We build finishing lines to order for small metalware and furniture makers. Their painters know how to spray but not how to program, so we need a self-learning six-axis painting robot that stands in the middle of its own four-station carousel.

1. The painter teaches a job by leading the gun by hand, and the machine repeats it. The arm must not sink or rise in the hand, and should follow a push of 30 N at the gun.
2. While the painter is beside it, the motors of arm and carousel must be dead; the work may turn slowly. If power or air fails, nothing may drop.
3. Gun load: 4 kg, on an ISO 9409-1-40-4-M6 face. Our guns hang on an M12 rod.
4. Replay within 5 mm, with strokes at 0.8 m/s.
5. Each station carries 20 kg of fixture and work, up to 500 mm across. Our fixtures fit a 32 mm spigot with a 6 mm cross pin, no higher than 950 mm above the floor.
6. Work being painted must turn at up to 25 rpm, in step with the gun.
7. At 1.5 m height the tool face must reach 250 mm past the middle of the painting station. The arm must also turn 120 degrees either way from that station, for gun cleaning.
8. The next station must arrive within 6 seconds, and the loaded carousel must turn inside a 4 m circle.
9. The booth is ATEX zone 2, with solvent paint. Work and gun must be earthed.
10. Supply is 3 x 400 V and air at 6 bar. The control console stands outside and is ordered separately. The concrete floor may be drilled.
11. Total mass: 650 kg at most, for our lifting gear.
12. We expect to sell 40 a year. Factory cost should stay under 55,000 euros without the console.

The designer's answer:

**An arm that weighs nothing in the hand**

The hardest need is that one arm serves two masters. A painter must be able to push it about with 30 N, and motors must then repeat the path. I first consider leaving the motors coupled and letting the hand drive them backwards. Shoulder and elbow need about 200:1, so 0.05 Nm of drag at a motor becomes 10 Nm at the joint, or 7 N at a wrist 1.4 m away. Gearbox friction and rotor inertia come on top, on several axes at once. Powered assistance would keep the motors live beside the painter, which the brief forbids. So each arm axis gets a tooth clutch behind its gearbox, opened by air and closed by springs. The encoder sits on the arm's side and records while the motor is parted. Without air the clutches close on braked motors, so the same part also answers the failure case.

The weight must then be carried by something other than the motors. A counterweight for the shoulder would have to give about 270 Nm with the arm level. At 0.4 m that is 69 kg, which the hand must also swing. I take air cylinders of 80 mm bore, pulling on the rod's side: (80² − 19²) × π/4 × 0.6 MPa = 2,850 N. The shoulder's lever points at the cylinder's pivot when the arm is upright, so the moment is zero there and grows with the lean, nearly as the weight's does. At 45 degrees the working lever is 75 mm, which gives 214 Nm. I estimate the need with a 4 kg gun at 192 Nm. A regulator trims the pull for each gun.

**Where the motors sit**

That balance decides the layout. An elbow motor with gearbox and clutch weighs 11.5 kg. At the elbow it would add 11.5 × 9.81 × 1.17 × sin 45° = 93 Nm to a shoulder with 22 Nm to spare. Three wrist servos with gearboxes, 9.3 kg, out at the wrist would load the elbow with 128 Nm, half of what its cylinder can ever give. So all motors stay at the shoulder or in the base.

The elbow is driven by a 245 mm crank about the shoulder axis and a push rod in front of the upper arm, which form a parallelogram with the forearm. Over the elbow's 100 degrees the rod never comes nearer to dead centre than 33 degrees. The worst rod force is 640 Nm / (0.245 m × 0.54) = 4.8 kN. The joints only rock, so I use PTFE-lined spherical bearings; the one at the crank bears 78 kN static.

Shoulder and elbow each have the same drive: a 750 W servo, a 50:1 gearbox, a clutch, and a 28-tooth pinion on a 112-tooth sector of module 3. That gives 2.39 × 50 × 4 × 0.9 = 430 Nm, and the 160 Nm clutch limits the peak to 640. The shoulder motor could therefore hold the arm with its balancer dead. At the peak the teeth carry 640 / 0.168 = 3.8 kN. Over the 12.7 mm of the elbow's sector that is about 290 MPa at the root of the pinion's tooth (form factor 0.35), so pinions and sectors are 42CrMo4.

The wrist is driven by three 200 W servos through toothed belts inside the arm, with mitre gears for its last two axes. In the upper arm, belts and their locks take 79 of the tube's 95 mm. The price is stiffness. A gun with its centre 170 mm from the pitch axis makes 4 × 9.81 × 0.17 = 6.7 Nm, and I estimate that this winds the belts by 1.8 degrees on replay. The controller must add that angle back from the pose and a stiffness measured with a test weight.

**Turning the waist without wringing its cables**

The waist turns 150 degrees each way on two taper roller bearings. Its 40:1 gearbox and 4:1 belt give 340 Nm. Nine lines rise through the 60 mm bore. Cable for 180 degrees a metre would need 833 mm of free length, more than there is between turret and floor pan. I clamp all nine in split inserts 478 mm apart and buy robot cable for 360 degrees a metre; they see 150 / 0.478 = 314.

**Four stations, one spindle motor**

The wrist comes no nearer to the waist axis than about 800 mm at the height of low work. With the spindles 1,500 mm out, 450 mm remain to the near face of a 500 mm piece, for tool, gun and spray distance.

A motor on each station would need power through a slip ring, in a zone 2 booth, and four servos. The cost aim settles it: one 400 W servo stands on the base, and an air slide presses its rubber tyre on a disc under whichever beam has arrived. A belt in the beam turns the spindle. With 490 N of pressing force and a friction of 0.6, the tyre passes 490 × 0.6 × 0.052 = 15 Nm. It can creep, so a home mark on the disc corrects the angle at each turn. For teaching, this drive has contactors of its own and a limited speed of 10 rpm.

The beams are aluminium tube, 127 × 102 × 3.2 mm, laid along the edges of a square steel deck. A 200 N load bends the tube by about half a millimetre. Steel tube would add 29 kg in all, out of 70 to spare. The deck rides on a slewing ring with outer teeth, driven 6:1.

**Made forty times a year**

Forty sets don't pay for casting patterns, so the structure is plate, sheet, tube and bar. The base is laser-cut and folded steel, welded; its top is ground and reamed only afterwards, because welding pulls it. The turret's cheeks are 19 mm aluminium plate. Bearing seat and gearbox pilots are routed in one set-up, which holds the 210 mm gear centres. The forearm is a folded sheet of 5052, which takes a bend radius equal to its thickness, closed below by a second, thinner one. The upper arm is a tube bonded and screwed into milled ends; the shoulder's peak moment stresses it to about 20 MPa. The small wrist housings are milled from 6061, and shafts are turned or cut from bright bar, then ground. The covers are vacuum formed from static-dissipative ABS, with 3 degrees of draft.

For the booth, motors, clutches, encoders and valves are bought to category 3G, and the belts are antistatic. Sprung brushes earth work and gun, so that no bearing lies in either path.

**Putting it together and getting back in**

The base is welded, machined and fitted with its waist and waist drive; then come slewing ring, carousel and spindle drives, rails and feet, deck, turret, arm, wrist, push rod, far cover, beams and near cover. The long wrist belts are open lengths, threaded through the built arm and closed with screwed locks. To change a short one, the arm is propped and the shoulder shaft drawn out to the right, with cheeks and crank left in place. The pin that holds this shaft also holds the balancer's lever, and without the shaft the crank hangs on one ball bearing, so both cylinders are emptied first. Each has a lockable hand valve for this on the valve island, under the far cover, which also shuts off its air. Two hatches reach the waist belt. The front feet stand only 205 mm ahead of the waist axis, so every foot is anchored.

**Check against the brief**

- Guiding force of 30 N: missed at the wrist, otherwise to be tested. The cylinders carry the arm, but set for full lean, the shoulder's gives about 9 Nm too much at 25 degrees, and the hand still holds the gun's tilting moment at the wrist, 6.7 / 0.17 = 39 N at the gun. The shoulder's is therefore set midway, which leaves about 5 Nm either way, or 5 / 1.17 = 4 N at the wrist, for friction to hold. The elbow's, set likewise, leaves about 9 Nm with the forearm 74 degrees down, or 9 / 1.4 = 6 N, which friction must hold too. For teaching only, the gun hangs on a spring balancer from the booth's roof, with the cylinders trimmed to the arm alone. The balancer is built for zone 2, comes with the robot and is set to the gun's 39 N. The rope's side pull and its way past the forearm are to be tested, and until then the wrist counts as missed.
- Dead motors, and nothing drops: to be tested. The clutches close on braked motors, but the console's contactors must cut the drives, and each dump valve and brake must prove itself.
- Gun load of 4 kg: met by estimate. The shoulder's cylinder needs 192 of 214 Nm at full lean, and the elbow's 1,850 of its 2,850 N. The wrist pitch bears 6.7 of 13 Nm from the gun alone, with its centre 67 mm from the tool face. The 6.3 Nm left would bear another 3.8 kg there, and the wrist's own parts are lighter and nearer. The tool face has four M6 threads on a 40 mm circle and a 25 mm pilot, and the gun bracket takes the M12 rod; both as asked.
- Replay within 5 mm: to be tested. Gear play alone, 0.16 mm at a radius of 168, gives 1.1 mm at the wrist from the shoulder and 1.3 from the elbow, unseen by the encoders, and the belt correction must hold.
- Strokes at 0.8 m/s: met sideways, 0.84 at 800 mm radius. Missed in low upright strokes: with the forearm 60 degrees down, 1.4 × 0.87 × cos 60° = 0.6 m/s. The motors could turn faster than the 50 degrees a second I set. The shoulder must swing back as the forearm rises, fastest at the lowest reach, where the arm leans 14 degrees and the forearm points 74 down. So both limits must rise to 80, for 1.17 × 1.40 × cos 60° / sin 74° = 0.85 m/s, and both joints' stops must take 2.6 times the energy. How their pins, sleeves and windows bear that has to be worked out from the arm's inertia, and until then both limits stay at 50.
- Stations: 20 kg makes 200 N × 1.05 m = 210 Nm at the beam's outer bolts, or about 55 MPa in the tube's mitred root even without its clamp plate. 6063-T6 yields at 170, which leaves room for the beam's own weight; met. Spigot of 32 mm with a 6 mm cross pin, its top at 855 mm of 950 allowed; met. The spigot's cross pin alone places the fixture: a fixed pin on the beam, 101 mm from the spindle and 875 mm high, would be struck by a flat one in turning.
- Turning work: the drive reaches 30 rpm, but in step with the gun it is taught at 10 at most. Replayed as it was led, a path would miss 25 rpm. The console is therefore specified to replay it at up to 2.5 times the speed, which gives 10 × 2.5 = 25 rpm in step; met by that sum. Such strokes are led at 0.32 m/s and with the paint off, as it would lie 2.5 times as thick. How well the arm follows at that pace and the tyre's grip in paint mist are to be tested.
- Reach: 1,750 mm needed, and the wrist axis gets to 2,275 at 1.5 m height; met. Waist: about 135 degrees from the station on the shorter side, 120 needed; met.
- Next station: 90 / 22.5 = 4 s, plus half a second of ramps and 0.1 s for the tyre's slide, so 4.6 of 6 s; met, if the arm is already clear or gets clear in the 1.4 s left. Loaded circle: 2 × (1,500 + 250) mm = 3.5 m of 4, met.
- Zone 2 and earthing: to be tested, on each earth path and on the complete machine.
- Supply: all eight servos are made for 400 V, met. At full lean with a 4 kg gun the shoulder's cylinder asks 2,550 / 2,850 × 6 = 5.4 bar, so the air is enough only if it arrives at a steady 6; to be tested.
- Mass: 580 kg estimated, 650 allowed; met.
- Cost: not costed, so the 55,000 euros aren't shown. Bought parts and shop hours have to be priced for 40 sets a year before release. The single spindle motor, the common drive type of shoulder and elbow and the pattern-free structure serve it.

Two limits remain for the user. Where the wrist folds up, grip or gun bracket can meet the forearm, so painter and controller must keep out of those poses. A guard for the painter's fingers is missed there: a bow on the grip must meet the forearm before they do. The gun's centre stands only 67 - 22 = 45 mm ahead of the grip's axis, so the bow's shape has to be worked out with the buyer's guns and a gloved hand. The elbow and the slot between the covers are open, so automatic running needs a fence with its gate shut. The painter teaches inside it, where 30 N at the gun shuts the elbow's gear with 30 × 1.4 / 0.168 = 250 N, so both openings need light antistatic bellows. This guard is missed too: its folds have to be worked out over the shoulder's 90 and the elbow's 100 degrees, and round the push rod.

The model that follows has neither the stops for 80 degrees a second nor the bow nor the bellows. I hold its release until all three are made. The gun's spring balancer isn't in it either, as it is bought complete and hangs in the booth.

design.py (build123d, millimetres) builds the pieces and their assembly, and ends with product, the parts list, where each made piece names the folder of its shop programs. Its other words: bodies: what moves as one, the first standing still; joins: how the copies of a body hold; joints: a tree, each at 0 in the pose drawn; loops: pins that close a linkage; couples: gears, screws, belts and cables; cables: drawn only; order: each copy with the way it comes from, and how far; show: about six seconds of the product at work; carries: the load of its use; yearly: how many are made in a year; spec: the ratings, loads, sizes and flows of such a product; drives: what moves each axis; tools: tool points with their payload; tolerances: datums, sizes and fits that matter, by piece. Part 1 of 6:

FILE: design.py
"""Self-learning six-axis painting robot in the middle of a four-station carousel."""
import functools
import math
from collections import defaultdict
from contextlib import contextmanager

from build123d import *


# ---- Stock and fits
T2, T3, T6, T10, T13, T16, T19, T25, T51 = 1.9, 2.66, 6.35, 9.53, 12.7, 15.88, 19.05, 25.4, 50.8
SEAT, HEAVY_SEAT, HOUSED = 0.01, 0.025, 0.016  # interference of a bearing on its shaft (k5; at the waist m5 to n5) and in its housing (N7)
SLIP = 0.04  # comes off a pilot or a sliding shaft
SLIDE_FIT = 0.01  # comes off a ground shaft that slides through its bearings (g5)
GROUND = 0.4  # comes off the faces that lie on the slewing ring: the deck's, and the housing's once it is welded
SHIELD_T, SHIM_T = 0.3, 0.5  # a taper bearing's sealing ring, and the shims that set the shoulder's end float
LEAD_IN = 0.5
EDGE_BREAK = 0.3  # comes off the cut edges that a hand meets
DOWEL_FLOAT = 2  # of a second dowel in its slot, which points at the first
DOWEL_SLIP = 0.03  # an oversize reamer opens the holes that slip over the wrist's dowels
PITCH = {3: 0.5, 4: 0.7, 5: 0.8, 6: 1, 8: 1.25, 10: 1.5, 12: 1.75, 16: 2, 20: 2.5}
CLEAR = {3: 3.4, 4: 4.5, 5: 5.5, 6: 6.6, 8: 9, 10: 11, 12: 13.5, 16: 17.5}
HEAD = {3: 5.5, 4: 7, 5: 8.5, 6: 10, 8: 13, 10: 16, 12: 18, 16: 24}
HEX_KEY = {3: 2.5, 4: 3, 5: 4, 6: 5, 8: 6, 10: 8, 12: 10, 16: 14}
BEARINGS = {"6801": (12, 21, 5), "6901": (12, 24, 6), "6001": (12, 28, 8), "6805": (25, 37, 7), "6905": (25, 42, 9),
            "6005": (25, 47, 12), "6010": (50, 80, 16), "32905": (25, 42, 12), "32916": (80, 110, 20)}
SEATS = {size: (bore + (HEAVY_SEAT if size == "32916" else SEAT), round(outside - HOUSED, 3), width)
         for size, (bore, outside, width) in BEARINGS.items()}
SPHERICALS = {"GE12C": (12, 22, 10, 7, 18), "GE20C": (20, 35, 16, 12, 29)}  # ISO 12240-1: bore, outside, inner and outer ring's width, ball
BRUSHES = {"Earth brush": (10, 1, 25), "Pitch brush": (5, 0.8, 22), "Wrist brush": (5, 0.8, 14)}  # thread, its pitch and the fitted length
CLINCH_HOLE = 6.4
WASHERS = {6: (6.4, 12, 1.6), 8: (8.4, 16, 1.6), 10: (10.5, 20, 2)}
PRESSED = 0.05  # interference of a ground pin in a reamed hole
CUT_PLAY, ROUTED_PLAY = 0.6, 0.1  # of a spigot in a laser-cut hole, where dowels place it, and of a pilot in a routed slot

# ---- Axes, links and the pose
WAIST_TURN, DROOP, WRIST_LIFT, WRIST_SWING, WRIST_ROLL = 4.2, 26.7, 102, 30, -15
ARM_X, SHOULDER_Y, SHOULDER_Z = 40, -100, 1050
UPPER_ARM, FOREARM, WRIST_REACH = 1170, 1400, 102
CRANK_R, CRANK_DROOP = 245, 24

# ---- Base
FOOT_X, RAILS_Y, FOOT_STEM = 420, (-205, 290), 205
ANCHOR_R = 35  # two M10 floor anchors go through each pad on site
RAIL_L, RAIL_W, RAIL_Z, RAIL_CORNER = 910, 95.25, 115, 22
RAIL_BOLTS = (-130, -105, 105, 130)
BASE_Z, BASE_W = RAIL_Z + T51, 430
TOP_Z, TOP_T = 460, T19 - GROUND
TOP_FACE = TOP_Z + TOP_T
WALL_H = TOP_Z - BASE_Z - T19
HOUSING = [(80, -195), (195, -80), (195, 80), (75, 300)]  # right half; its rear bay holds the waist drive
FRONT_EDGE, OUTRIGGER_END = -400, -530
HATCH_W, HATCH_H, HATCH_LAP, HATCH_Z = 166, 196, 20, 322  # in both slanted rear walls
PAN_SCREWS = [(-118, -140), (118, -140), (-178, -60), (178, -60), (-178, 60), (178, 60), (-130, 170), (130, 170)]
SOCKETS = [(-35, 275), (35, 275), (-35, 345)]  # y and z of the two motor connectors and the signal connector
# MIL-DTL-5015: hole, screws' pitch, thread, flange, holes in the flange, and the screw that passes them
SHELL_28, SHELL_32 = (42, 39.7, 44.45, 50.8, 3.73, 3), (48.5, 44.45, 50.8, 57.15, 4.39, 4)
SHELLS = [SHELL_28, SHELL_28, SHELL_32]
AIR_INLET = (20, 425)
GLANDS, GLAND_L, STRAND_R = [(-30, 225), (25, 330)], 25, 3.6
CONDUIT_AT, CONDUIT_D = (-40, 335), 21  # x and z on the front wall, for the side box
BASE_EARTHS, TURRET_EARTH = [(148, -55), (148, 55)], (85, 10)
BASE_VALVES_AT, BASE_VALVE_HOLES = (20, -122), 64
CABLE_LANES, CABLE_LANE_R = (11, 11, 4, 6, 8, 12, 12, 11, 6), 19  # the lines in the waist, by diameter; the last runs in the middle
LANE_TWIST, LANE_SLACK = 360, 4  # degrees a metre each way that those lines are bought for, and their spare length between the two inserts
CABLE_INSERT_L, CABLE_INSERT_RIM = 17, 3
CABLE_BRACKET_Z, CABLE_BRACKET_L, CABLE_BRACKET_W = BASE_Z + T19, 186.5, 90  # it reaches from the base plate's right ledge to the waist axis
CABLE_BRACKET_SCREWS, CABLE_BRACKET_DOWELS = ([(177, side * y) for side in (-1, 1)] for y in (15, 33))
TROUGH_W, TROUGH_H = 200, BASE_Z - RAIL_Z  # the pan's middle hangs down between the rails, flush with them
GUARD_X, GUARD_L, GUARD_H = -145, 400, 52
GUARD_SCREWS = (-170, 0, 170)
PINION_GUARD, PINION_GUARD_FOOT = [(-38, -53), (22, -53), (53, -22)], (16, 17)  # one half, about the pinion
PINION_GUARD_SCREWS = [(-30, -43), (-30, 43)]
SHROUD_W, SHROUD_FRONT, SHROUD_ENDS, SHROUD_H, SHROUD_FLANGE = 152, -94, (55, -14), 268, 21  # about the carousel's drive
SHROUD_SCREWS = [(-45, -82), (45, -82)]

# ---- Waist
POST_Z, POST_H, POST_BOLT_R = TOP_Z + 4, 136, 84
WAIST_BORE, WAIST_END_Z, WAIST_PULLEY_Z, WAIST_HUB_L = 60, 352, 372, 84
WAIST_KEY_W, WAIST_KEY_H, WAIST_KEY_L, WAIST_KEY_R = 22, 9, 80, 34.5  # DIN 6885-3, the low form for a hollow shaft of 80
WAIST_BELT_W, WAIST_FACE, WAIST_FLANGE, WAIST_BELT_Z = 36, 41, 1.5, 384.5
DRIVE_PLATE_Z, DRIVE_PLATE_REAR, DRAW_BOLT_X = 343, 72, 45
WAIST_DRIVE_Y, WAIST_MOTOR_TURN, WAIST_ENCODER_AT = 212.5, 240, 70
PILLARS, PILLAR_D, PILLAR_WALL = [(-80, -20), (80, -20), (-68, 42), (68, 42)], 22.225, 4.76
WAIST_BOLTS = [(58 * math.cos(math.radians(a)), 58 * math.sin(math.radians(a))) for a in (50, 90, 130, 230, 270, 310)]
WAIST_RANGE, DOG_R, DOG_D, DOG_L = 150, 135, 44.45, 32
STOP_Y, STOP_W, STOP_H, STOP_DOWEL = 124, 38.1, 144, (12, 12)  # the dog meets a buffer on this post 3 degrees past the range

# ---- Gears, belts and drive units
MODULE, BACKLASH, RING_BACKLASH = 3, 0.08, 0.1
PINION_TEETH, SECTOR_TEETH, RING_TEETH = 28, 112, 168
SECTOR_CENTRES = MODULE * (PINION_TEETH + SECTOR_TEETH) / 2
RING_CENTRES, RING_PINION_AT = MODULE * (PINION_TEETH + RING_TEETH) / 2, 225
PINION_Z, PINION_W, SLEEVE_D, PINION_BOLTS, PINION_BOLT_R = 29, 23, 36, 8, 25
RING_SHAFT, RING_KEY, RING_HUB_L, RING_BOLT_R = 25, 8, 48, 64  # of the carousel's gearbox
BIG_BOLT_R, BIG_PILOT, SMALL_BOLT_R, SMALL_PILOT, SMALL_SHOULDER = 54, 80, 26, 40, 5
BELL_D, BELL_FLANGE, BELL_BOLT_R, BELL_FLOOR, BELL_MOUTH = 68, 104, 46, 4, 82.5  # a bell holds a small gearbox by its face
BIG_CLUTCH_END, SMALL_CLUTCH_Z, SMALL_CLUTCH_L = 100, 52.05, 46
WAIST_CLUTCH_RISE = WAIST_BELT_Z + WAIST_FACE / 2 - DRIVE_PLATE_Z - PINION_Z - PINION_W
POST_OFF = 13.5  # an encoder's post and a torque pin stand so far off their clutch
BIG_DRUM, SMALL_DRUM, ENCODER_Z, ENCODER_PITCH = 96, 56, 71, 14
ANGLE_MOTOR, INLINE_MOTOR, WRIST_MOTOR, SMALL_MOTOR = (72, -68), -112, (55, -94.5), -84
PULLEY_R, SMALL_PULLEY_R, TRACK, BELT_W, BELT_T = 34.45, 16.95, 14, 12, 2.2  # HTD 5M, 44 and 22 teeth
WAIST_PULLEY_R, WAIST_PINION_R = 141.9, 35  # HTD 8M, 112 and 28 teeth
IDLER_L, ROLLER_R, ROLLER_W, ROLLER_THROW = 32, 25, 16, 12  # an eccentric roller on a long belt's back takes up 10 mm of its length
TAKE_UP = 5  # the slots in which the waist and wrist drives slide to tension their belts
WAIST_OFFER = 22  # lifted and not yet bolted, the waist drive is slid so far forward: 37 mm of slack to pass the large pulley's flange
LOCK_AT, LOCK_L, LOCK_W, LOCK_BACK, LOCK_INSIDE = 650, 60, 15, 2, 6  # a long belt's lock, along its run; it stays on that run through all ranges

# ---- Carousel
DECK, DECK_TOP, DECK_BORE, DECK_SEAM = 870, 563, 400, 1
DECK_T = T16 - GROUND
DECK_Z = DECK_TOP - DECK_T
RING_INNER_R, RING_OUTER_R, RING_INNER_H = 172, 232, 52  # bolt circles of the slewing ring
RING_BRUSH_R, RING_BRUSHES_AT = 225, (255, 285)
BEAM_Y, BEAM_W, BEAM_H, BEAM_WALL, BEAM_MITRE = -350, 127, 101.6, 3.175, 55
BEAM_ROOT, BEAM_TIP = 335, 1347  # ends of its lower wall
BEAM_SKEW = BEAM_H * math.tan(math.radians(BEAM_MITRE))
ROOT_X, SPINDLE_X = 300, 1458
PAD_X, PAD_L, PAD_W, PAD_H = 232, 193, 114.3, 73.025
PAD_SLOT_DEPTH = 15.5
BEAM_Z = DECK_TOP + PAD_H + T6
BEAM_BOLTS, PAD_BOLTS = [(x, y) for x in (360, 405) for y in (-38, 38)], [(252, -42), (252, 42)]
BEAM_DOWELS, PAD_DOWELS, CLAMP_SCREWS = [(353, 0), (415, 0)], [(250, 0), (385, 0)], [(428, 13), (464, 13)]
CLAMP_TOP, ROLLER_SPACER_L, BEAM_ROLLER, DRAG_R = BEAM_Z + BEAM_WALL + T19, 18, (452, -29), 43
HOUSING_W = BEAM_W + 2 * T2
ROOT_END, ROOT_L, ROOT_LOW = 232, 260, 66
TIP_END, TIP_L, TIP_LOW = 1545, 210, 70
HOUSING_HIGH = BEAM_H + 4.5
HOUSING_SCREWS = [(25, 70), (100, 16)]  # back from the mouth, and off the plate
TIP_SCREWS_X, TIP_SCREWS_APART = (1350, TIP_END - T2 - T25 / 2), 96
BOSS_D, BOSS_H, BOSS_BOLT_R, SPINDLE_TOP = 75, 56, 30.5, 855
BEAM_BELT_Z = CLAMP_TOP + ROLLER_SPACER_L + ROLLER_W / 2
DISC_Z, DISC_D, DISC_H, TYRE_D, TYRE_SQUEEZE = 515, 104, 20, 66, 0.5
DISC_RELIEF_D, DISC_RELIEF_H = 90, 2  # under the disc's rim, where the tyre's bell reaches in
STATION_R = math.hypot(ROOT_X, BEAM_Y)
STATION = tuple(v * (1 + ((DISC_D + TYRE_D) / 2 - TYRE_SQUEEZE) / STATION_R) for v in (BEAM_Y, -ROOT_X))
STATION_AIM = math.degrees(math.atan2(ROOT_X, -BEAM_Y))  # the slide runs along the line from the tyre to the disc
SLIDE_AT, SLIDE_L, SLIDE_W, SLIDE_H = (-90, 52), 64, 72, 48
SLIDE_SCREWS, TABLE_SCREWS = (44, 50), (30, 44, (-4, 0))
SLIDE_BACK, SLIDE_SPARE = 5, 5  # stroke is left over, so that the air and not the slide's stop bears on the tyre
STATION_Z = TOP_Z - SLIDE_H - T13
BOX_W, BOX_D, BOX_Z, BOX_H = 140, 110, 262, 193
SENSORS = [(-60, -330), (BEAM_Y + 24, -ROOT_X + 12)]  # carousel home and spindle home

# ---- Turret; u runs rearward from the shoulder axis and w upward
FOOT_D, FOOT_TOP, SKIRT_D, SKIRT_H = 551, 645, 552, 77
LEFT_CHEEK, RIGHT_CHEEK = -50, 126  # inner faces
FLOOR_W = FOOT_TOP + T25 - SHOULDER_Z
FLOOR_SCREWS, FLOOR_DOWELS = (-75, -25, 25, 122), (-50, 0)
COVER_U, COVER_TOP, COVER_BOTTOM = 25, 127, -392
COVER_ARC, COVER_ARC_U, COVER_ARC_W, COVER_CORNER, COVER_SHOULDER = 395, 137, -104, 36, 70
COVER_FACE, NEAR_RIM, FAR_RIM = 274, 36, -52
COVER_WALL, COVER_DRAFT, COVER_EDGE = 2.5, 3, 14
BEADS, NOTCH_X, NOTCH_W, FAR_NOTCH, FAR_NOTCH_W = (-55, -190), 118, 25, 20, 85
BEAD_FROM, BEAD_R, BEAD_DEPTH = 50, 13, 5
RISER_FRONT, RISER_REAR = -110, 78
SHOULDER_PINION_AT, ELBOW_PINION_AT, SHOULDER_MOTOR_AT, ELBOW_MOTOR_AT = 235, 270, 90, 140
WRIST_DRIVES = {"pitch": (212, -21), "roll": (257, -35.5), "swing": (299.5, -85.5)}  # distance and angle from the shoulder axis
WRIST_MOTORS_AT = {"pitch": 114, "roll": 100, "swing": 175}
TIE_BARS, LEVER_R, ELBOW_LEVER_AT = [(222, 25), (-112, -322)], 90, 44
CYLINDER_PIVOTS = {1: (164, -328), -1: (156, -312)}  # on the right and the left cheek
LEVER_OUT, CYLINDER_OUT, BUFFER_R, TRUNNION_BOLT_R = 42, 61, 115, 37
CHEEK_BORE, SHOULDER_BRUSH, SECTOR_EARTH = 74, (0, 62), (0, 88)
LEFT_WAYS, RIGHT_WAYS, WAY_D = [(-62, -299), (208, -205)], [(-42, -225), (197, -246)], 58  # cable holes
REAR_GUARD, GUARD_FLANGE, GUARD_SCREW = [(190, -356), (238, -287), (274, -190), (274, -18), (240, 75)], 20.5, 13.5
STOP_PIN_L, THRUST_T, RING_T = 25, 1.5, 2
NEEDLE_D, NEEDLE_W, THRUST_D, THRUST_RACE, THRUST_CAGE = 33, 20, 42, 1, 2  # NK 25/20 and AXK 2542
THRUST_SEAT = 2 * THRUST_RACE + THRUST_CAGE - THRUST_T
ELBOW_RANGE, ELBOW_STOP_R, HUB_FRONT = (-40 - DROOP, 60 - DROOP), 78, 102
BOARD_AT, BOARD_L, BOARD_W, BOARD_HOLES, VALVES_AT, VALVE_HOLES = (-102, 42), 90, 70, (80, 60), (30, -318), 96
CASE_L, CASE_W, CASE_H, CASE_FLOOR, CASE_LID, CASE_GLANDS, CASE_GLAND_Z = 120, 100, 62, 9, 8, (-30, 0, 30), 44  # the board's box
GUN_OUTLET = (-22, -150)  # x and w on the rear guard
BOARD_PLUGS = {"supply": (-15, -26), "switches": (18, -26), "shoulder": (-30, -13), "elbow": (-30, 0), "pitch": (-30, 13), "swing": (-10, -13),
               "roll": (-10, 0)}
HUB_LEFT = ARM_X - IDLER_L - (IDLER_L - TRACK) / 2
HUB_RIGHT = HUB_LEFT + 3 * IDLER_L
CRANK_X = HUB_LEFT - T13 - THRUST_T - T10
HUB_TOP, HUB_BAR_U, HUB_BAR_H = 118, 55.5, 38.1
HUB_SCREWS = [(u, HUB_TOP - HUB_BAR_H / 2) for u in (-HUB_BAR_U, HUB_BAR_U)]
AXLE_FROM, AXLE_TO = -84, 202

# ---- Upper arm and push rod
TUBE_X, TUBE_Y, TUBE_WALL, TUBE_R, BOND = 101.6, 88.9, 3.175, 9, 0.4  # the glue line takes up the extrusion's 0.6 across flats
COLLAR_X, COLLAR_Y, COLLAR_H, COLLAR_SOCKET, COLLAR_SCREWS = 138, 136, 50, 42, (-6, 20)
HEAD_X, HEAD_Y, HEAD_Z, HEAD_H, HEAD_SOCKET = 116, 104, 850, 42, 28
TUBE_Z = HUB_TOP + COLLAR_H - COLLAR_SOCKET
TUBE_L = HEAD_Z + HEAD_SOCKET - TUBE_Z
TUBE_SCREW = 14  # from each end of the tube
FORK_X, FORK_H, FORK_SCREW, FORK_FRONT, FORK_REAR = 23, UPPER_ARM - HEAD_Z - HEAD_H, 33, -59, 85
FORK_IN, FORK_OUT, FORK_CHANNEL, FORK_WALL_TOP = ROLLER_W / 2, ROLLER_W / 2 + T16, (-39, 62), -135
FORK_BOLTS, FORK_DOWELS = [(y, z) for y in (-49, 73) for z in (-150, -248)], [(-49, -200), (73, -200)]
HEAD_DOWEL, FORK_EARTHS = 18, [(36, -232), (24, -76)]  # the upper lug stands behind both pitch belts at any elbow angle
FORK_ROLLER, MIDDLE_ROLLER = (12, -120), (20, -190)
FORK_ROLLER_BOLT, MIDDLE_ROLLER_BOLT = ((y, z - ROLLER_THROW) for y, z in (FORK_ROLLER, MIDDLE_ROLLER))
LINK_X, LINK_W, LINK_D, LINK_H, LINK_EYE = CRANK_X + T10 + RING_T, 38, 32, 185, 22.5
CRANK_PIN_BACK = 1  # the pin ends so far inside its outer ring; crank plate and rings stray by 0.7 at worst
TONGUE_W, TONGUE_L, TONGUE_SCREWS = 16, 55, (144, 171)
STEM_X = LINK_X + LINK_W / 2 - ARM_X
STEM_W, PRONG_W, PRONG_X, CROTCH_Z, KNEE_Z = 46, 30, 140, 590, 760

# ---- Forearm; s runs from the elbow to the wrist and n upward
HOOD_IN, HOOD_ELBOW, HOOD_WRIST, HOOD_BELLY, HOOD_TAIL, HOOD_END = 72, 96, 46, -61, 68, 1385
HOOD_OUT, TAIL_ARC = HOOD_IN + T3, 125
HOOD_SLOPE = math.degrees(math.atan2(HOOD_ELBOW - HOOD_WRIST, FOREARM))
WRIST_SLOT, WRIST_SLOT_W = 1290, 84
BELLY_FROM, BELLY_TO, BELLY_H, BELLY_T = 300, 1270, 84, 1.52
*HOOD_SCREWS, HOOD_ROLLER_BOLT = [(360 + 295 * k, 10 - 5 * k) for k in range(4)]
HOOD_ROLLER = (HOOD_ROLLER_BOLT[0] + ROLLER_THROW, HOOD_ROLLER_BOLT[1])
ROLL_STUD, ROLL_STUD_TURN, FOREARM_EARTH = (70, -39), 60, (125, 15)
ROD_PIN = (CRANK_R * math.cos(math.radians(DROOP - CRANK_DROOP)), CRANK_R * math.sin(math.radians(DROOP - CRANK_DROOP)))
ARM_HUB_D, ARM_HUB_H, ARM_HUB_BOLT_R, ELBOW_PILOT, WRIST_PILOT = 76, 11, 32, 48, 36
STUD_END, SLEEVE_L = PRONG_X - PRONG_W / 2, 8

# ---- Wrist
BLOCK_X, BLOCK_Y, BLOCK_LOW, BLOCK_TOP, BLOCK_ROOM = 76, 88, -40, 36, 62
NECK_D, NECK_H, NECK_SCREWS = 58, 22, [(x, y) for x in (-25, 25) for y in (-37.5, 37.5)]
KNUCKLE, KNUCKLE_LOW, KNUCKLE_BACK, KNUCKLE_FRONT, KNUCKLE_ROOM = 58, -43, -26, 27, 42
NOSE_D, NOSE_H, NOSE_SCREWS = 42, 29, [(side * x, y) for side in (-1, 1) for x, y in ((23, -23), (17.7, 17.7))]
NECK_DOWELS, NOSE_DOWELS = [(-10, -38.5), (10, 38.5)], [(-25, 0), (25, 0)]
MITRE_BACK, MITRE_PIN, MITRE_TOE, TOE_PIN = 28, 24, 14, 8  # from the apex of a small mitre gear
STEM_SCREW, HUB_FLAT = 6, 11.8  # set screws bear on two flats of a large mitre gear's hub
NECK_RING_D, SHAFT_RING_D = 28.6, 14.8  # spacers on the 25 and 12 mm shafts
STEM_BORE = 25 - SLIDE_FIT - HOUSED
FLANGE_FACE, FLANGE_D, FLANGE_BOLT_R, FLANGE_PILOT = 69, 50, 20, 25  # ISO 9409-1-40-4-M6
BRACKET_D, BRACKET_L, GRIP_AT, GRIP_L, GRIP_D, GRIP_BUTTONS = 56, 46, 22, 100, 42, (52, 76)
GRIP_SPIGOT, GRIP_LOCK, GRIP_BORE, TURN_BUTTON, INSERT_L = 14, 17, 18.5, 64, 10
INSERT_TOP = GRIP_AT + GRIP_SPIGOT / 2 + 0.5 + INSERT_L
PITCH_BRUSH_R = 29.5
PITCH_RANGE, PITCH_STOP_R, PITCH_DOGS = 135, 23, (70, 110)  # two dogs meet a buffer 2 degrees past the range

# ---- Materials and finishes
STEEL, SHAFT_STEEL, GEAR_STEEL, STAINLESS = "mild steel S235", "steel C45", "alloy steel 42CrMo4", "stainless steel 303"
ALU, ALU_SHEET, ALU_TUBE = "aluminium 6061-T6", "aluminium 5052-H32", "aluminium 6063-T6"
COVER_SHEET = "ABS"  # a static-dissipative sheet, under 1 gigaohm, earthed by its screws
BLACK, WHITE, PALE, BRIGHT, OILED = "#1d1f22 paint", "#ecebe2 paint", "#cfd0c4 paint", "aluminium", "blackened steel"
UP, DOWN = (0, 0, 1), (0, 0, -1)
PIECES = {}


# ======== Sketches and features that the pieces share

def piece(name, **entry):
    """Lists a piece with its threads, and builds it once."""
    def listed(build):
        @functools.cache
        def built():
            part = build()
            if part.threads:
                entry["threads"] = part.threads
            part.material = entry.get("material", "")
            return part
        PIECES[name] = entry
        return built
    return listed


def made(name, material, finish):
    return piece(name, folder=name.lower().replace(" ", "_"), material=material, finish=finish)


def bought(name, what, grams, finish="steel", **more):
    return piece(name, bought=what, grams=grams, finish=finish, **more)


def done(p):
    """The finished solid, with its hole table, its threads and the blank as it stood before drilling."""
    part = p.part
    part.blank, part.holes, part.threads = getattr(p, "blank", None), getattr(p, "holes", []), getattr(p, "threads", [])
    return part


def polar(r, angle, centre=(0, 0)):
    return centre[0] + r * math.cos(math.radians(angle)), centre[1] + r * math.sin(math.radians(angle))


def ring(count, r, start=0, centre=(0, 0)):
    return [polar(r, start + 360 * k / count, centre) for k in range(count)]


def grid(dx, dy, centre=(0, 0)):
    return sorted({(centre[0] + i * dx / 2, centre[1] + j * dy / 2) for i in (-1, 1) for j in (-1, 1)})


def level(points, z):
    return [(x, y, z) for x, y in points]


def outline(points):
    """A face through corners (x, y) or (x, y, radius)."""
    corners = [Vector(*c[:2]) for c in points]
    if sum(a.cross(b).Z for a, b in zip(corners, corners[1:] + corners[:1])) < 0:
        return outline(points[::-1])
    face = Face(Wire.make_polygon(corners))
    for corner, c in zip(corners, points):
        if len(c) > 2 and c[2]:
            face = face.fillet_2d(c[2], [face.vertices().sort_by_distance(corner)[0]])
    return face


def span(x0, x1, y0, y1, r=0):
    return outline([(x0, y0, r), (x1, y0, r), (x1, y1, r), (x0, y1, r)])


def panel(w, h, r=0):
    return span(-w / 2, w / 2, -h / 2, h / 2, r)


def disc(d, centre=(0, 0)):
    return Pos(*centre) * Face(Wire.make_circle(d / 2))


def oblong(d, travel, angle=0, centre=(0, 0)):
    """A slot in which a pin of d moves by travel."""
    x, r = travel / 2, d / 2
    edges = [edge for s in (1, -1) for edge in (Edge.make_three_point_arc((s * x, -s * r), (s * (x + r), 0), (s * x, s * r)),
                                                Edge.make_line((s * x, s * r), (-s * x, s * r)))]
    return Pos(*centre) * Rot(0, 0, angle) * Face(Wire(edges))


def hexagon(flats):
    return outline(ring(6, flats / math.sqrt(3)))


def fan(r, start, end):
    """A slice of a circle between two angles."""
    a, b = polar(r, start), polar(r, end)
    return Face(Wire([Edge.make_line((0, 0), a), Edge.make_three_point_arc(a, polar(r, (start + end) / 2), b), Edge.make_line(b, (0, 0))]))


def pad(face, start, end, plane=Plane.XY, mode=Mode.ADD):
    """Extrudes a sketch between two heights over a plane."""
    extrude(plane.offset(start) * face, end - start, dir=plane.z_dir, mode=mode)


def pocket(face, start, end, plane=Plane.XY):
    pad(face, start, end, plane, Mode.SUBTRACT)


def stepped(outside, inside=(), start=0, edge=LEAD_IN):
    """The half section of a turned piece from steps (diameter, end[, edge radius]); every other outer edge gets a lead-in."""
    def stairs(steps):
        begins = [start] + [s[1] for s in steps]
        return [(s[0] / 2, z, *s[2:]) for s, z0 in zip(steps, begins) for z in (z0, s[1])]
    loop = stairs(outside) + stairs(inside or [(0, outside[-1][1])])[::-1]
    points = []
    for before, corner, after in zip(loop[-1:] + loop, loop, loop[1:] + loop):
        here = Vector(*corner[:2])
        back, on = Vector(*before[:2]) - here, Vector(*after[:2]) - here
        if corner[0] == 0 or on.cross(back).Z <= 0 or not edge:
            points.append(corner[:2])
        elif len(corner) > 2:
            points.append(corner)
        else:
            size = min(edge, 0.4 * back.length, 0.4 * on.length)
            points += [tuple(here + v.normalized() * size)[:2] for v in (back, on)]
    return Plane.XZ * outline(points)


def seat(d, depth, at, along=DOWN):
    """A bored seat with a lead-in."""
    section = outline([(0, 0), (d / 2 + LEAD_IN, 0), (d / 2, LEAD_IN), (d / 2, depth), (0, depth)])
    revolve(Plane(at, z_dir=along) * (Plane.XZ * section), Axis(at, along), mode=Mode.SUBTRACT)


def folded(points, t, r):
    """The section of a sheet whose outer face runs through the points, turning left with inside radius r."""
    line = [Vector(*c) for c in points]
    normals = [Vector(0, 0, 1).cross(b - a).normalized() for a, b in zip(line, line[1:])]
    inner = [c + (m + n) * (t / (1 + m.dot(n))) for c, m, n in zip(line, normals[:1] + normals, normals + normals[-1:])]
    bent = [0 < k < len(line) - 1 for k in range(len(line))]
    return outline([(c.X, c.Y, (r + t) * b) for c, b in zip(line, bent)] + [(c.X, c.Y, r * b) for c, b in zip(inner, bent)][::-1])


def break_edges(p, t):
    """Chamfers the cut edges of a sheet of thickness t, but for its screw holes and the ends of its bends."""
    rims = [f for f in p.faces() if f.area < t * f.outer_wire().length / 2 and any(abs(e.length - t) < 0.001 for e in f.edges())]
    edges = [e for f in rims for e in f.edges() if e.length > t + 2 * EDGE_BREAK]
    chamfer([e for e in edges if e.geom_type == GeomType.LINE or e.radius > 3 * t], EDGE_BREAK)


def drill(p, points, along, d, depth, blind=False, **more):
    """Holes at the points; depth is the wall that they pass, or the full diameter of a blind one."""
    if not hasattr(p, "holes"):
        p.blank, p.holes = p.part.solid(), []
    wide, deep = more.get("counterbore") or (more.get("tap", d), more.get("tap_depth", depth))
    mouth = [(wide / 2, 0), (wide / 2, deep)] + [(d / 2, deep), (d / 2, depth)] * (deep < depth)
    if sink := more.get("countersink"):
        mouth[:1] = [(sink / 2, 0), (wide / 2, (sink - wide) / 2)]
    cutter = Solid.revolve(Plane.XZ * outline([(0, 0), *mouth, (0, depth + 0.3 * d * blind)]), 360, Axis.Z)
    add([Plane(at, z_dir=along) * cutter for at in points], mode=Mode.SUBTRACT)
    p.holes += [dict(at=tuple(at), along=tuple(along), d=d, depth=depth, blind=blind, **more) for at in points]


def thread(p, d, start, end, male=True, pitch=None):
    p.threads = getattr(p, "threads", []) + [{"male": male, "d": d, "pitch": pitch or PITCH[d], "from": tuple(start), "to": tuple(end)}]


def tap(p, points, along, size, depth, blind=False, pitch=None):
    pitch = pitch or PITCH[size]
    drill(p, points, along, round(size - pitch + 0.01, 1), depth + 3 * pitch * blind, blind, tap=size, tap_depth=depth, pitch=pitch)
    for at in points:
        thread(p, size, at, Vector(at) + Vector(along) * depth, False, pitch)


def clear(p, points, along, size, depth, sunk=False, recess=0):
    """Clearance holes for screws: plain, countersunk to ISO 10642, or counterbored."""
    more = {"countersink": 2.24 * size} if sunk else {"counterbore": (math.ceil(HEAD[size] + 1), recess)} if recess else {}
    drill(p, points, along, CLEAR[size], depth, **more)


def ream(p, points, along, d, depth, blind=False, **more):
    if blind:
        drill(p, points, along, d - 0.2, depth + 2, True, ream=d, counterbore=(d, depth + 1.9), **more)
    else:
        drill(p, points, along, d, depth, ream=d, countersink=d + 2 * LEAD_IN)


def brush_hole(p, name, points, along, depth):
    size, pitch, _ = BRUSHES[name]
    tap(p, points, along, size, depth, pitch=pitch)


def cross_hole(p, d, across, z):
    drill(p, [(across / 2, 0, z)], (-1, 0, 0), d, across)


def gear(teeth, backlash=BACKLASH):
    """Involute teeth, 20 degrees, which run in open-gear grease; one stands on the x axis."""
    pitch_r, angle = MODULE * teeth / 2, math.radians(20)
    base, root, tip = pitch_r * math.cos(angle), pitch_r - 1.25 * MODULE, pitch_r + MODULE

    def half(r):
        roll = math.acos(min(base / r, 1))
        return math.degrees((math.pi * MODULE / 2 - backlash) / (2 * pitch_r) + math.tan(angle) - angle - math.tan(roll) + roll)
    radii, step, edges = [root + (tip - root) * k / 5 for k in range(6)], 360 / teeth, []
    for k in range(teeth):
        rise, fall = ([Vector(*polar(r, k * step + side * half(r))) for r in radii] for side in (-1, 1))
        edges += [Edge.make_spline(rise), Edge.make_line(rise[-1], fall[-1]), Edge.make_spline(fall[::-1]),
                  Edge.make_line(fall[0], polar(root, (k + 1) * step - half(root)))]
    return Face(Wire(edges))


def toothed(r, teeth):
    """The rim of an HTD pulley."""
    step, depth, edges = 360 / teeth, 2.4 * r / teeth, []
    for k in range(teeth):
        a = k * step
        edges += [Edge.make_three_point_arc(polar(r, a - 0.3 * step), polar(r - depth, a), polar(r, a + 0.3 * step)),
                  Edge.make_three_point_arc(*(polar(r, a + f * step) for f in (0.3, 0.5, 0.7)))]
    return Face(Wire(edges))


def keyed(d, key, play=0):
    """A shaft with its DIN 6885 key on the x axis, or the bore for it."""
    return disc(d) + span(0, d / 2 + 0.4 * key + play, -key / 2, key / 2)


def encoder_holes(drum, angle, centre=(0, 0)):
    return ring(2, ENCODER_PITCH / 2, angle + 90, polar(drum / 2 + POST_OFF, angle, centre))


def housing_plan(inset):
    """The base housing seen from above, so far inside its outer wall."""
    wire = outline(HOUSING + [(-x, y) for x, y in HOUSING[::-1]]).outer_wire()
    return Face(wire.offset_2d(-inset, kind=Kind.INTERSECTION))


# ======== Base

@made("Rail", STEEL, BLACK)
def make_rail():
    with BuildPart() as p:
        pad(panel(RAIL_L, RAIL_W), 0, T51)
        chamfer(p.edges().filter_by(Axis.Z), RAIL_CORNER)
        tap(p, level(grid(2 * FOOT_X, 0), T51), DOWN, 20, T51)
        tap(p, [(x, 0, T51) for x in RAIL_BOLTS], DOWN, 12, 25, blind=True)
    return done(p)


@made("Base plate", STEEL, BLACK)
def make_base_plate():
    edge = [(170, RAILS_Y[0] - 30, 20), (BASE_W / 2, -150, 20), (BASE_W / 2, 150, 20), (170, RAILS_Y[1] + 30, 20)]
    with BuildPart() as p:
        pad(outline(edge + [(-x, y, r) for x, y, r in edge[::-1]]) - disc(116, RING_PINION), 0, T19)
        pocket(housing_plan(30) + (housing_plan(12) & span(-200, 200, 180, 320)), 0, T19)  # the waist drive comes in from below
        clear(p, [(x, y, T19) for x in RAIL_BOLTS for y in RAILS_Y], DOWN, 12, T19)
        tap(p, level(PAN_SCREWS, 0), UP, 5, T19)
        clear(p, level(CABLE_BRACKET_SCREWS, T19), DOWN, 6, T19)
        drill(p, level(CABLE_BRACKET_DOWELS, T19), DOWN, 6.4, T19)
    return done(p)


def pan_plan():
    return housing_plan(-4) & span(-BASE_W, BASE_W, RAILS_Y[0] + RAIL_W / 2 + 2, RAILS_Y[1] - RAIL_W / 2 - 2)


@made("Base pan", STEEL, BLACK)
def make_base_pan():
    wall, floor = TROUGH_W / 2, T2 - TROUGH_H
    half = [(wall, floor, 2 * T2), (wall, 0, T2), (BASE_W, 0, 0), (BASE_W, T2, 0), (wall - T2, T2, 2 * T2), (wall - T2, floor + T2, T2)]
    with BuildPart() as p:  # shuts the housing; the waist's lines turn in its trough, whose ends the rails close
        pad(outline(half + [(-x, z, r) for x, z, r in half[::-1]]), -BASE_W, BASE_W, Plane.XZ)
        pad(pan_plan(), floor, T2, mode=Mode.INTERSECT)
        break_edges(p, T2)
        clear(p, level(PAN_SCREWS, T2), DOWN, 5, T2)
        drill(p, level(CABLE_BRACKET_SCREWS, T2), DOWN, HEAD[6] + 3, T2)
    return done(p)


@made("Cable bracket", STEEL, BLACK)
def make_cable_bracket():
    y = CABLE_BRACKET_W / 2
    with BuildPart() as p:  # holds the lower insert under the waist shaft
        pad(disc(CABLE_BRACKET_W) + outline([(0, -y), (CABLE_BRACKET_L, -y, 5), (CABLE_BRACKET_L, y, 5), (0, y)]), 0, T13)
        pocket(disc(WAIST_BORE + 4), 0, T13)
        tap(p, level(CABLE_BRACKET_SCREWS, 0), UP, 6, T13)
        ream(p, level(CABLE_BRACKET_DOWELS, 0), UP, 6, T13)
    return done(p)


def wall_section():
    return folded([(0, HOUSING[0][1]), *HOUSING, (0, HOUSING[-1][1])], T6, 10)


def hatch_plane(side):
    """The outer face of a slanted rear wall, 1 right and -1 left."""
    front, rear = (Vector(side * x, y, HATCH_Z) for x, y in HOUSING[2:])
    along = (rear - front) * side
    return Plane((front + rear) / 2, along, along.cross(Vector(UP)))


HATCH_SCREWS = [(x * (HATCH_W + HATCH_LAP) / 2, z * HATCH_H / 2) for x in (-1, 1) for z in (-1, 0, 1)]


def wall_blank(side):
    pad(wall_section() if side > 0 else wall_section().mirror(Plane.YZ), 0, WALL_H)
    pocket(Pos(0, -BASE_Z - T19) * panel(HATCH_W, HATCH_H, 25), -T6, 0, hatch_plane(side))


def service_holes(p, side):
    """For the hatch's screws and the waist belt's draw bolt."""
    wall, floor = hatch_plane(side), BASE_Z + T19
    tap(p, [wall.from_local_coords((x, z - floor, 0)) for x, z in HATCH_SCREWS], -wall.z_dir, 5, T6)
    clear(p, [(side * DRAW_BOLT_X, HOUSING[-1][1], DRIVE_PLATE_Z + T19 / 2 - floor)], (0, -1, 0), 8, T6)


@made("Right wall", STEEL, BLACK)
def make_right_wall():
    x, floor = HOUSING[1][0], BASE_Z + T19
    with BuildPart() as p:
        wall_blank(1)
        for (y, z), (hole, *_) in zip(SOCKETS, SHELLS):
            pocket(disc(hole, (y, z - floor)), x - T6, x, Plane.YZ)
        for at, (_, pitch, *_, screw) in zip(SOCKETS, SHELLS):
            tap(p, [(x, y, z - floor) for y, z in grid(pitch, pitch, at)], (-1, 0, 0), screw, T6)
        tap(p, [(x, AIR_INLET[0], AIR_INLET[1] - floor)], (-1, 0, 0), 20, T6, pitch=1.5)
        service_holes(p, 1)
    return done(p)


@made("Left wall", STEEL, BLACK)
def make_left_wall():
    x, floor = -HOUSING[1][0], BASE_Z + T19
    with BuildPart() as p:
        wall_blank(-1)
        tap(p, [(x, y, z - floor) for y, z in GLANDS], (1, 0, 0), 20, T6, pitch=1.5)
        tap(p, [(CONDUIT_AT[0], HOUSING[0][1], CONDUIT_AT[1] - floor)], (0, 1, 0), 20, T6, pitch=1.5)
        service_holes(p, -1)
    return done(p)


@made("Hatch", STEEL, BLACK)
def make_hatch():
    with BuildPart() as p:  # behind it are the waist's belt, clutch and encoder, and the drive plate's screws
        pad(panel(HATCH_W + 2 * HATCH_LAP, HATCH_H + 2 * HATCH_LAP, 8), 0, T2)
        clear(p, level(HATCH_SCREWS, T2), DOWN, 5, T2)
    return done(p)


AIMED = Rot(0, 0, STATION_AIM)
POST_DOWELS, INNER_DOWELS = ring(2, POST_BOLT_R, 30), ring(2, RING_INNER_R)
OUTER_BOLTS, OUTER_DOWELS = ring(8, RING_OUTER_R, 22.5), ring(4, RING_OUTER_R, 45)
WAIST_DOWELS = ring(2, math.hypot(*WAIST_BOLTS[0]), 70)
RING_BRUSHES = [polar(RING_BRUSH_R, angle) for angle in RING_BRUSHES_AT]
RING_PINION, ROUND_PINION = polar(RING_CENTRES, RING_PINION_AT), Rot(0, 0, RING_PINION_AT) * Pos(RING_CENTRES, 0)
LANES_AT = ring(len(CABLE_LANES) - 1, CABLE_LANE_R) + [(0, 0)]


def placed(at, points):
    return [tuple((at * Pos(*xy)).position)[:2] for xy in points]


def on_slide(points, centre=(0, 0)):
    """Places about the slide's middle, seen from the station at centre."""
    return placed(Pos(*centre) * AIMED * Pos(*SLIDE_AT), points)


@made("Top plate", STEEL, BLACK)
def make_top_plate():
    pinion, stroke = RING_PINION, SLIDE_BACK + SLIDE_SPARE
    with BuildPart() as p:  # its face is ground, reamed and tapped on the welded housing; nothing is welded to that face
        pad(outline([(225, -100, 30), (225, 100, 30), (95, 320, 30), (-95, 320, 30), (-225, 100, 30), (-290, -200, 30), (-362, -292, 30),
                     (-465, -292, 8), (OUTRIGGER_END, FRONT_EDGE), (65, FRONT_EDGE, 8)])
            + Pos(*STATION) * AIMED * (oblong(BELL_FLANGE + 6, stroke) + Pos(*SLIDE_AT) * Pos(20, 0) * panel(SLIDE_L + 40, SLIDE_W, 4)), 0, TOP_T)
        pocket(disc(130 + CUT_PLAY), 0, TOP_T)
        pocket(disc(BIG_PILOT + CUT_PLAY, pinion), 0, TOP_T)
        pocket(oblong(BELL_D + 3, stroke, STATION_AIM, STATION), 0, TOP_T)
        tap(p, level(ring(6, POST_BOLT_R) + [(x, y + WAIST_DRIVE_Y) for x, y in PILLARS], TOP_T), DOWN, 10, TOP_T)
        tap(p, level(ring(8, RING_INNER_R, 22.5), TOP_T), DOWN, 12, TOP_T)
        tap(p, level(ring(4, RING_BOLT_R, 45, pinion), TOP_T), DOWN, 8, TOP_T)
        ream(p, level(POST_DOWELS + INNER_DOWELS, TOP_T), DOWN, 10, TOP_T)
        ream(p, level(ring(2, RING_BOLT_R, 0, pinion), TOP_T), DOWN, 8, TOP_T)
        clear(p, [(0, STOP_Y, TOP_T)], DOWN, 16, TOP_T)
        ream(p, level(placed(Pos(0, STOP_Y), [STOP_DOWEL]), TOP_T), DOWN, 6, 8, blind=True)
        tap(p, level(placed(ROUND_PINION, PINION_GUARD_SCREWS) + placed(Pos(*pinion), SHROUD_SCREWS), TOP_T), DOWN, 5, TOP_T)
        brush_hole(p, "Earth brush", level(RING_BRUSHES, TOP_T), DOWN, TOP_T)
        tap(p, level(SENSORS, TOP_T), DOWN, 12, TOP_T, pitch=1)
        clear(p, level(on_slide(grid(*SLIDE_SCREWS), STATION), TOP_T), DOWN, 6, TOP_T)
        tap(p, level(grid(0, BASE_VALVE_HOLES, BASE_VALVES_AT), 0), UP, 5, 12, blind=True)
        tap(p, level(BASE_EARTHS, 0), UP, 6, 11, blind=True)
        tap(p, [(GUARD_X + x, FRONT_EDGE, T19 / 2) for x in GUARD_SCREWS], (0, 1, 0), 5, 12, blind=True)
    return done(p)


@made("Gear guard", STEEL, BLACK)
def make_gear_guard():
    with BuildPart() as p:
        pad(folded([(30, GUARD_H), (-T2, GUARD_H), (-T2, 0)], T2, T2), -GUARD_L / 2, GUARD_L / 2, Plane.YZ)
        clear(p, [(x, -T2, T19 / 2) for x in GUARD_SCREWS], (0, 1, 0), 5, T2)
        break_edges(p, T2)
    return done(p)


@made("Pinion guard", STEEL, BLACK)
def make_pinion_guard():
    (end, wall), (length, width), relief = PINION_GUARD[0], PINION_GUARD_FOOT, 2 * T2 + 1
    with BuildPart() as p:
        pad(folded(PINION_GUARD + [(x, -y) for x, y in PINION_GUARD[::-1]], T2, T2), 0, DECK_Z - TOP_FACE - 5)
        pocket(span(end, end + length + 3, wall, -wall), 0, relief)
        foot = folded([(wall, relief), (wall, 0), (wall + width, 0)], T2, T2)
        for section in (foot, foot.mirror(Plane.YZ)):
            pad(section, end, end + length, Plane.YZ)
        clear(p, level(PINION_GUARD_SCREWS, 0), UP, 5, T2)
    return done(p)


@made("Drive shroud", STEEL, BLACK)
def make_drive_shroud():
    x, (left, right), relief = SHROUD_W / 2, SHROUD_ENDS, 2 * T2 + 1
    with BuildPart() as p:  # hangs from the top plate round the carousel's drive; it is open behind and below
        pad(folded([(-x, left), (-x, SHROUD_FRONT), (x, SHROUD_FRONT), (x, right)], T2, T2), -SHROUD_H, -relief)
        pad(folded([(SHROUD_FRONT + SHROUD_FLANGE, 0), (SHROUD_FRONT, 0), (SHROUD_FRONT, -relief)], T2, T2), 8 - x, x - 8, Plane.YZ)
        clear(p, level(SHROUD_SCREWS, 0), DOWN, 5, T2)
    return done(p)


@made("Waist post", SHAFT_STEEL, OILED)
def make_waist_post():
    _, outer, width = SEATS["32916"]
    flange = TOP_FACE - POST_Z
    with BuildPart() as p:
        revolve(stepped([(130, flange), (195, flange + 16), (138, POST_H)], [(outer, width), (102, POST_H - width), (outer, POST_H)]))
        clear(p, level(ring(6, POST_BOLT_R), flange + 16), DOWN, 10, 16)
        ream(p, level(POST_DOWELS, flange + 16), DOWN, 10, 16)
    return done(p)


def waist_keyway():
    return oblong(WAIST_KEY_W, WAIST_KEY_L - WAIST_KEY_W, 90, (0, WAIST_PULLEY_Z - WAIST_END_Z + WAIST_HUB_L - 1 - WAIST_KEY_L / 2))

@made("Waist shaft", SHAFT_STEEL, OILED)
def make_waist_shaft():
    top, shoulder, neck = FOOT_TOP - T19 - WAIST_END_Z, POST_Z + POST_H - WAIST_END_Z, WAIST_PULLEY_Z - WAIST_END_Z + 2
    with BuildPart() as p:
        revolve(stepped([(75, neck), (80 - SLIP, POST_Z - WAIST_END_Z), (SEATS["32916"][0], shoulder), (88, shoulder + 4), (145, top)], [(WAIST_BORE, top)]))
        thread(p, 75, (0, 0, 0), (0, 0, neck - 2), pitch=2)
        tap(p, level(WAIST_BOLTS, top), DOWN, 12, top - shoulder - 4)
        ream(p, level(WAIST_DOWELS, top), DOWN, 10, top - shoulder - 4)
        pocket(waist_keyway(), WAIST_KEY_R, 41, Plane.YZ)
    return done(p)


def spacer(outside, bore, length):
    with BuildPart() as p:
        revolve(stepped([(outside, length)], [(bore, length)], edge=0.3 * (length > 3.5)))
    return done(p)


@made("Waist spacer", STEEL, OILED)
def make_waist_spacer():
    return spacer(88, 80.3, POST_Z - WAIST_PULLEY_Z - WAIST_HUB_L)


@made("Drive pillar", "structural steel S355", "zinc steel")
def make_drive_pillar():
    with BuildPart() as p:
        pad(disc(PILLAR_D) - disc(PILLAR_D - 2 * PILLAR_WALL), 0, TOP_Z - DRIVE_PLATE_Z - T19)
    return done(p)


@made("Waist dog", STEEL, "zinc steel")
def make_waist_dog():
    with BuildPart() as p:
        pad(disc(DOG_D), 0, DOG_L)
        drill(p, [(0, 0, 0)], UP, 12.2, DOG_L)
    return done(p)


@made("Stop post", STEEL, BLACK)
def make_stop_post():
    with BuildPart() as p:
        pad(panel(STOP_W, STOP_W), 0, STOP_H)
        tap(p, [(STOP_W / 2, 0, STOP_H - DOG_L / 2)], (-1, 0, 0), 8, STOP_W)
        tap(p, [(0, 0, 0)], UP, 16, 26, blind=True)
        ream(p, level([STOP_DOWEL], 0), UP, 6, 8, blind=True)
    return done(p)


@made("Drive plate", STEEL, BLACK)
def make_drive_plate():
    half = [(45, -66, 10), (94, -32, 4), (94, 20, 10), (64, DRIVE_PLATE_REAR, 10)]
    with BuildPart() as p:  # two bolts through the rear wall draw it back to tension the belt
        pad(outline(half + [(-x, y, r) for x, y, r in half[::-1]]), 0, T19)
        pocket(disc(BIG_PILOT + CUT_PLAY), 0, T19)
        for at in PILLARS:
            pocket(oblong(CLEAR[10], TAKE_UP, 90, at), 0, T19)
        tap(p, level(ring(4, BIG_BOLT_R, WAIST_MOTOR_TURN + 45), T19), DOWN, 8, T19)
        tap(p, level(encoder_holes(BIG_DRUM, WAIST_ENCODER_AT), T19), DOWN, 5, 11, blind=True)
        ream(p, level([polar(BIG_DRUM / 2 + POST_OFF, WAIST_ENCODER_AT + 90)], T19), DOWN, 10, T19)
        tap(p, [(x, DRIVE_PLATE_REAR, T19 / 2) for x in (-DRAW_BOLT_X, DRAW_BOLT_X)], (0, -1, 0), 8, 23, blind=True)
    return done(p)


BOX_SCREWS = [(x, s * BOX_D / 2, s) for s in (-1, 1) for x in (-45, 45)]


@made("Station plate", ALU, BLACK)
def make_station_plate():
    x, y = BOX_W / 2 - T2 - 1, BOX_D / 2 - T2
    with BuildPart() as p:
        pad(span(-x, x, -y, y, 5) + AIMED * Pos(*SLIDE_AT) * span(-SLIDE_L / 2, SLIDE_L, -33, 33, 5), 0, T13)
        pocket(panel(SERVOS[400][0] + 3, SERVOS[400][0] + 3, 4), 0, T13)
        clear(p, level(ring(4, BELL_BOLT_R), T13), DOWN, 6, T13)
        clear(p, level(on_slide(grid(*TABLE_SCREWS)), T13), DOWN, 6, T13)
        for at, _, side in BOX_SCREWS:
            tap(p, [(at, side * y, T13 / 2)], (0, -side, 0), 5, 10, blind=True)
    return done(p)


def bell(outside, inside, start):
    """Its floor takes a small gearbox's pilot and screws, in steps of 45 degrees; the last inside step ends at the gearbox's face."""
    top = inside[-1][1] + BELL_FLOOR
    with BuildPart() as p:
        revolve(stepped([outside, (BELL_D - SLIP, top)], inside + [(SMALL_PILOT, top)], start=start))
        clear(p, level(ring(8, SMALL_BOLT_R), top), DOWN, 5, BELL_FLOOR, sunk=True)
        tap(p, level(ring(4, BELL_BOLT_R, 45), start), UP, 6, -start or 14, blind=not start)
    return done(p)


@made("Spindle bell", ALU, BLACK)
def make_spindle_bell():
    return bell((BELL_FLANGE, SLIDE_H - 4), [(BELL_MOUTH, SLIDE_H - 16), (61, DISC_Z - SMALL_SHOULDER - STATION_Z - T13)], 0)


@made("Wrist bell", ALU, BRIGHT)
def make_wrist_bell():
    return bell((BELL_FLANGE, 0), [(61, SMALL_CLUTCH_Z - SMALL_SHOULDER)], -10)


def box_cable_z():
    return DISC_Z - SMALL_SHOULDER + SMALL_MOTOR + servo_plug(400)[2]


@made("Side box", STEEL, BLACK)
def make_side_box():
    x, y = BOX_W / 2, BOX_D / 2
    with BuildPart() as p:
        pad(folded([(-x, y), (-x, -y), (x, -y), (x, y)], T2, T2), 0, BOX_H)
        pocket(span(-47, y, STATION_Z - BOX_Z - 1, BOX_H), -x, -x + T2, Plane.YZ)
        pocket(span(-y, y, STATION_Z + T13 - BOX_Z, BOX_H), -x, -x + 2 * T2, Plane.YZ)
        pocket(disc(CONDUIT_D + 7, (0, box_cable_z() - BOX_Z)), x - T2, x, Plane.YZ)
        clear(p, [(at, -y, STATION_Z + T13 / 2 - BOX_Z) for at, _, side in BOX_SCREWS if side < 0], (0, 1, 0), 5, T2)
    return done(p)


@made("Box back", STEEL, BLACK)
def make_box_back():
    x, y = BOX_W / 2 - T2, BOX_D / 2
    with BuildPart() as p:
        pad(folded([(-y + 2 * T2, 0), (y, 0), (y, BOX_H)], T2, T2), -x, x, Plane.YZ)
        clear(p, [(at, y, STATION_Z + T13 / 2 - BOX_Z) for at, _, side in BOX_SCREWS if side > 0], (0, -1, 0), 5, T2)
    return done(p)


def carousel_pinion_blank():
    with BuildPart() as p:
        revolve(stepped([(MODULE * (PINION_TEETH + 2), PINION_W), (48, RING_HUB_L)], [(RING_SHAFT, RING_HUB_L)], edge=0))
        seat(RING_SHAFT, 1, (0, 0, 0), UP)
        seat(RING_SHAFT, 1, (0, 0, RING_HUB_L))
    return p.part


@made("Carousel pinion", GEAR_STEEL, OILED)
def make_carousel_pinion():
    with BuildPart() as p:  # its key bears 100 MPa at the drive's peak
        add(carousel_pinion_blank())
        pad(gear(PINION_TEETH, RING_BACKLASH), 0, RING_HUB_L, mode=Mode.INTERSECT)
        pocket(keyed(RING_SHAFT, RING_KEY, 0.1), 0, RING_HUB_L)
    return done(p)


# ======== Carousel

DECK_HOLE, DECK_SLOT = (at for at in OUTER_DOWELS if at[0] > 0)


def deck_slot():
    """A half of the deck lies on two of the gear ring's dowels, with a hole and this slot."""
    return oblong(10, DOWEL_FLOAT, 90, DECK_SLOT)


@made("Deck", STEEL, WHITE)
def make_deck():
    def round_deck(points):
        return [tuple(Vector(x, y + BEAM_Y, DECK_T).rotate(Axis.Z, 90 * k)) for k in range(2) for x, y in points]
    plan = ((panel(DECK, DECK, 8) & span(DECK_SEAM / 2, DECK, -DECK, DECK)) - disc(DECK_BORE)).face()
    with BuildPart() as p:  # one of two equal halves
        pad(plan.fillet_2d(1, plan.vertices().group_by(Axis.X)[0]), 0, DECK_T)
        for at in round_deck([(ROOT_X, 0)]):
            pocket(disc(34, at[:2]), 0, DECK_T)
        clear(p, [(x, y, DECK_T) for x, y in OUTER_BOLTS if x > 0], DOWN, 12, DECK_T)
        tap(p, round_deck(BEAM_BOLTS + PAD_BOLTS), DOWN, 10, DECK_T)
        tap(p, round_deck([(ROOT_X + DRAG_R, 0)]), DOWN, 16, DECK_T)
        ream(p, round_deck(PAD_DOWELS), DOWN, 8, DECK_T)
        ream(p, level([DECK_HOLE], DECK_T), DOWN, 10, DECK_T)
        pocket(deck_slot(), 0, DECK_T)
        # A home mark, which checks the servo's absolute count each half turn
        drill(p, [-Vector(SENSORS[0])], UP, 16, 6, blind=True, countersink=16 + 2 * LEAD_IN)
    return done(p)


def pad_slot(dowels):
    """A pad takes the deck's dowels and the beam's in a hole and a slot each."""
    return Pos(-ROOT_X, 0) * oblong(8, DOWEL_FLOAT, 0, dowels[1])


@made("Pad", ALU, WHITE)
def make_pad():
    _, outer, width = SEATS["6005"]
    with BuildPart() as p:
        pad(span(PAD_X - ROOT_X, PAD_X + PAD_L - ROOT_X, -PAD_W / 2, PAD_W / 2), 0, PAD_H)
        pocket(disc(40), 0, PAD_H)
        seat(outer, width, (0, 0, PAD_H))
        seat(outer, width + 1, (0, 0, 0), UP)
        clear(p, [(x - ROOT_X, y, PAD_H) for x, y in BEAM_BOLTS + PAD_BOLTS], DOWN, 10, PAD_H)
        ream(p, [(x - ROOT_X, y, PAD_H) for x, y in BEAM_DOWELS[:1]], DOWN, 8, 15, blind=True)
        pocket(pad_slot(BEAM_DOWELS), PAD_H - PAD_SLOT_DEPTH, PAD_H)
        ream(p, [(x - ROOT_X, y, 0) for x, y in PAD_DOWELS[:1]], UP, 8, 12, blind=True)
        pocket(pad_slot(PAD_DOWELS), 0, PAD_SLOT_DEPTH)
    return done(p)


@made("Root plate", STEEL, BLACK)
def make_root_plate():
    with BuildPart() as p:
        pad(span(ROOT_END - 4 - ROOT_X, PAD_X + PAD_L + 15 - ROOT_X, -HOUSING_W / 2 - 2, HOUSING_W / 2 + 2, 3) - disc(34), 0, T6)
        clear(p, [(x - ROOT_X, y, T6) for x, y in BEAM_BOLTS + PAD_BOLTS + BEAM_DOWELS], DOWN, 10, T6)  # the beam's dowels pass it freely
    return done(p)


BEAM_SIDE_SCREWS = ([(TIP_END - TIP_L + back, BEAM_H - z) for back, z in HOUSING_SCREWS]
                    + [(ROOT_END + ROOT_L - back, z) for back, z in HOUSING_SCREWS])  # the last goes into the clamp plate
INNER_TIP_SCREWS, OUTER_TIP_SCREWS = (grid(0, TIP_SCREWS_APART, (x, 0)) for x in TIP_SCREWS_X)


@made("Clamp plate", ALU, BRIGHT)
def make_clamp_plate():
    half = BEAM_W / 2 - BEAM_WALL - 0.1
    with BuildPart() as p:  # fills the beam's mitred root from wall to wall, and both walls are screwed to it
        pad(span(BEAM_ROOT + 8 - ROOT_X, BEAM_ROOT + BEAM_SKEW - 2 - ROOT_X, -half, half, 3), 0, T19)
        clear(p, [(x - ROOT_X, y, T19) for x, y in BEAM_BOLTS], DOWN, 10, T19)
        ream(p, [(x - ROOT_X, y, T19) for x, y in BEAM_DOWELS], DOWN, 8, T19)
        tap(p, [(BEAM_ROLLER[0] - ROLLER_THROW - ROOT_X, BEAM_ROLLER[1], T19)], DOWN, 6, T19)
        for side in (-1, 1):
            tap(p, [(x - ROOT_X, side * half, z - BEAM_WALL) for x, z in CLAMP_SCREWS + BEAM_SIDE_SCREWS[-1:]], (0, -side, 0), 5, 14, blind=True)
    return done(p)
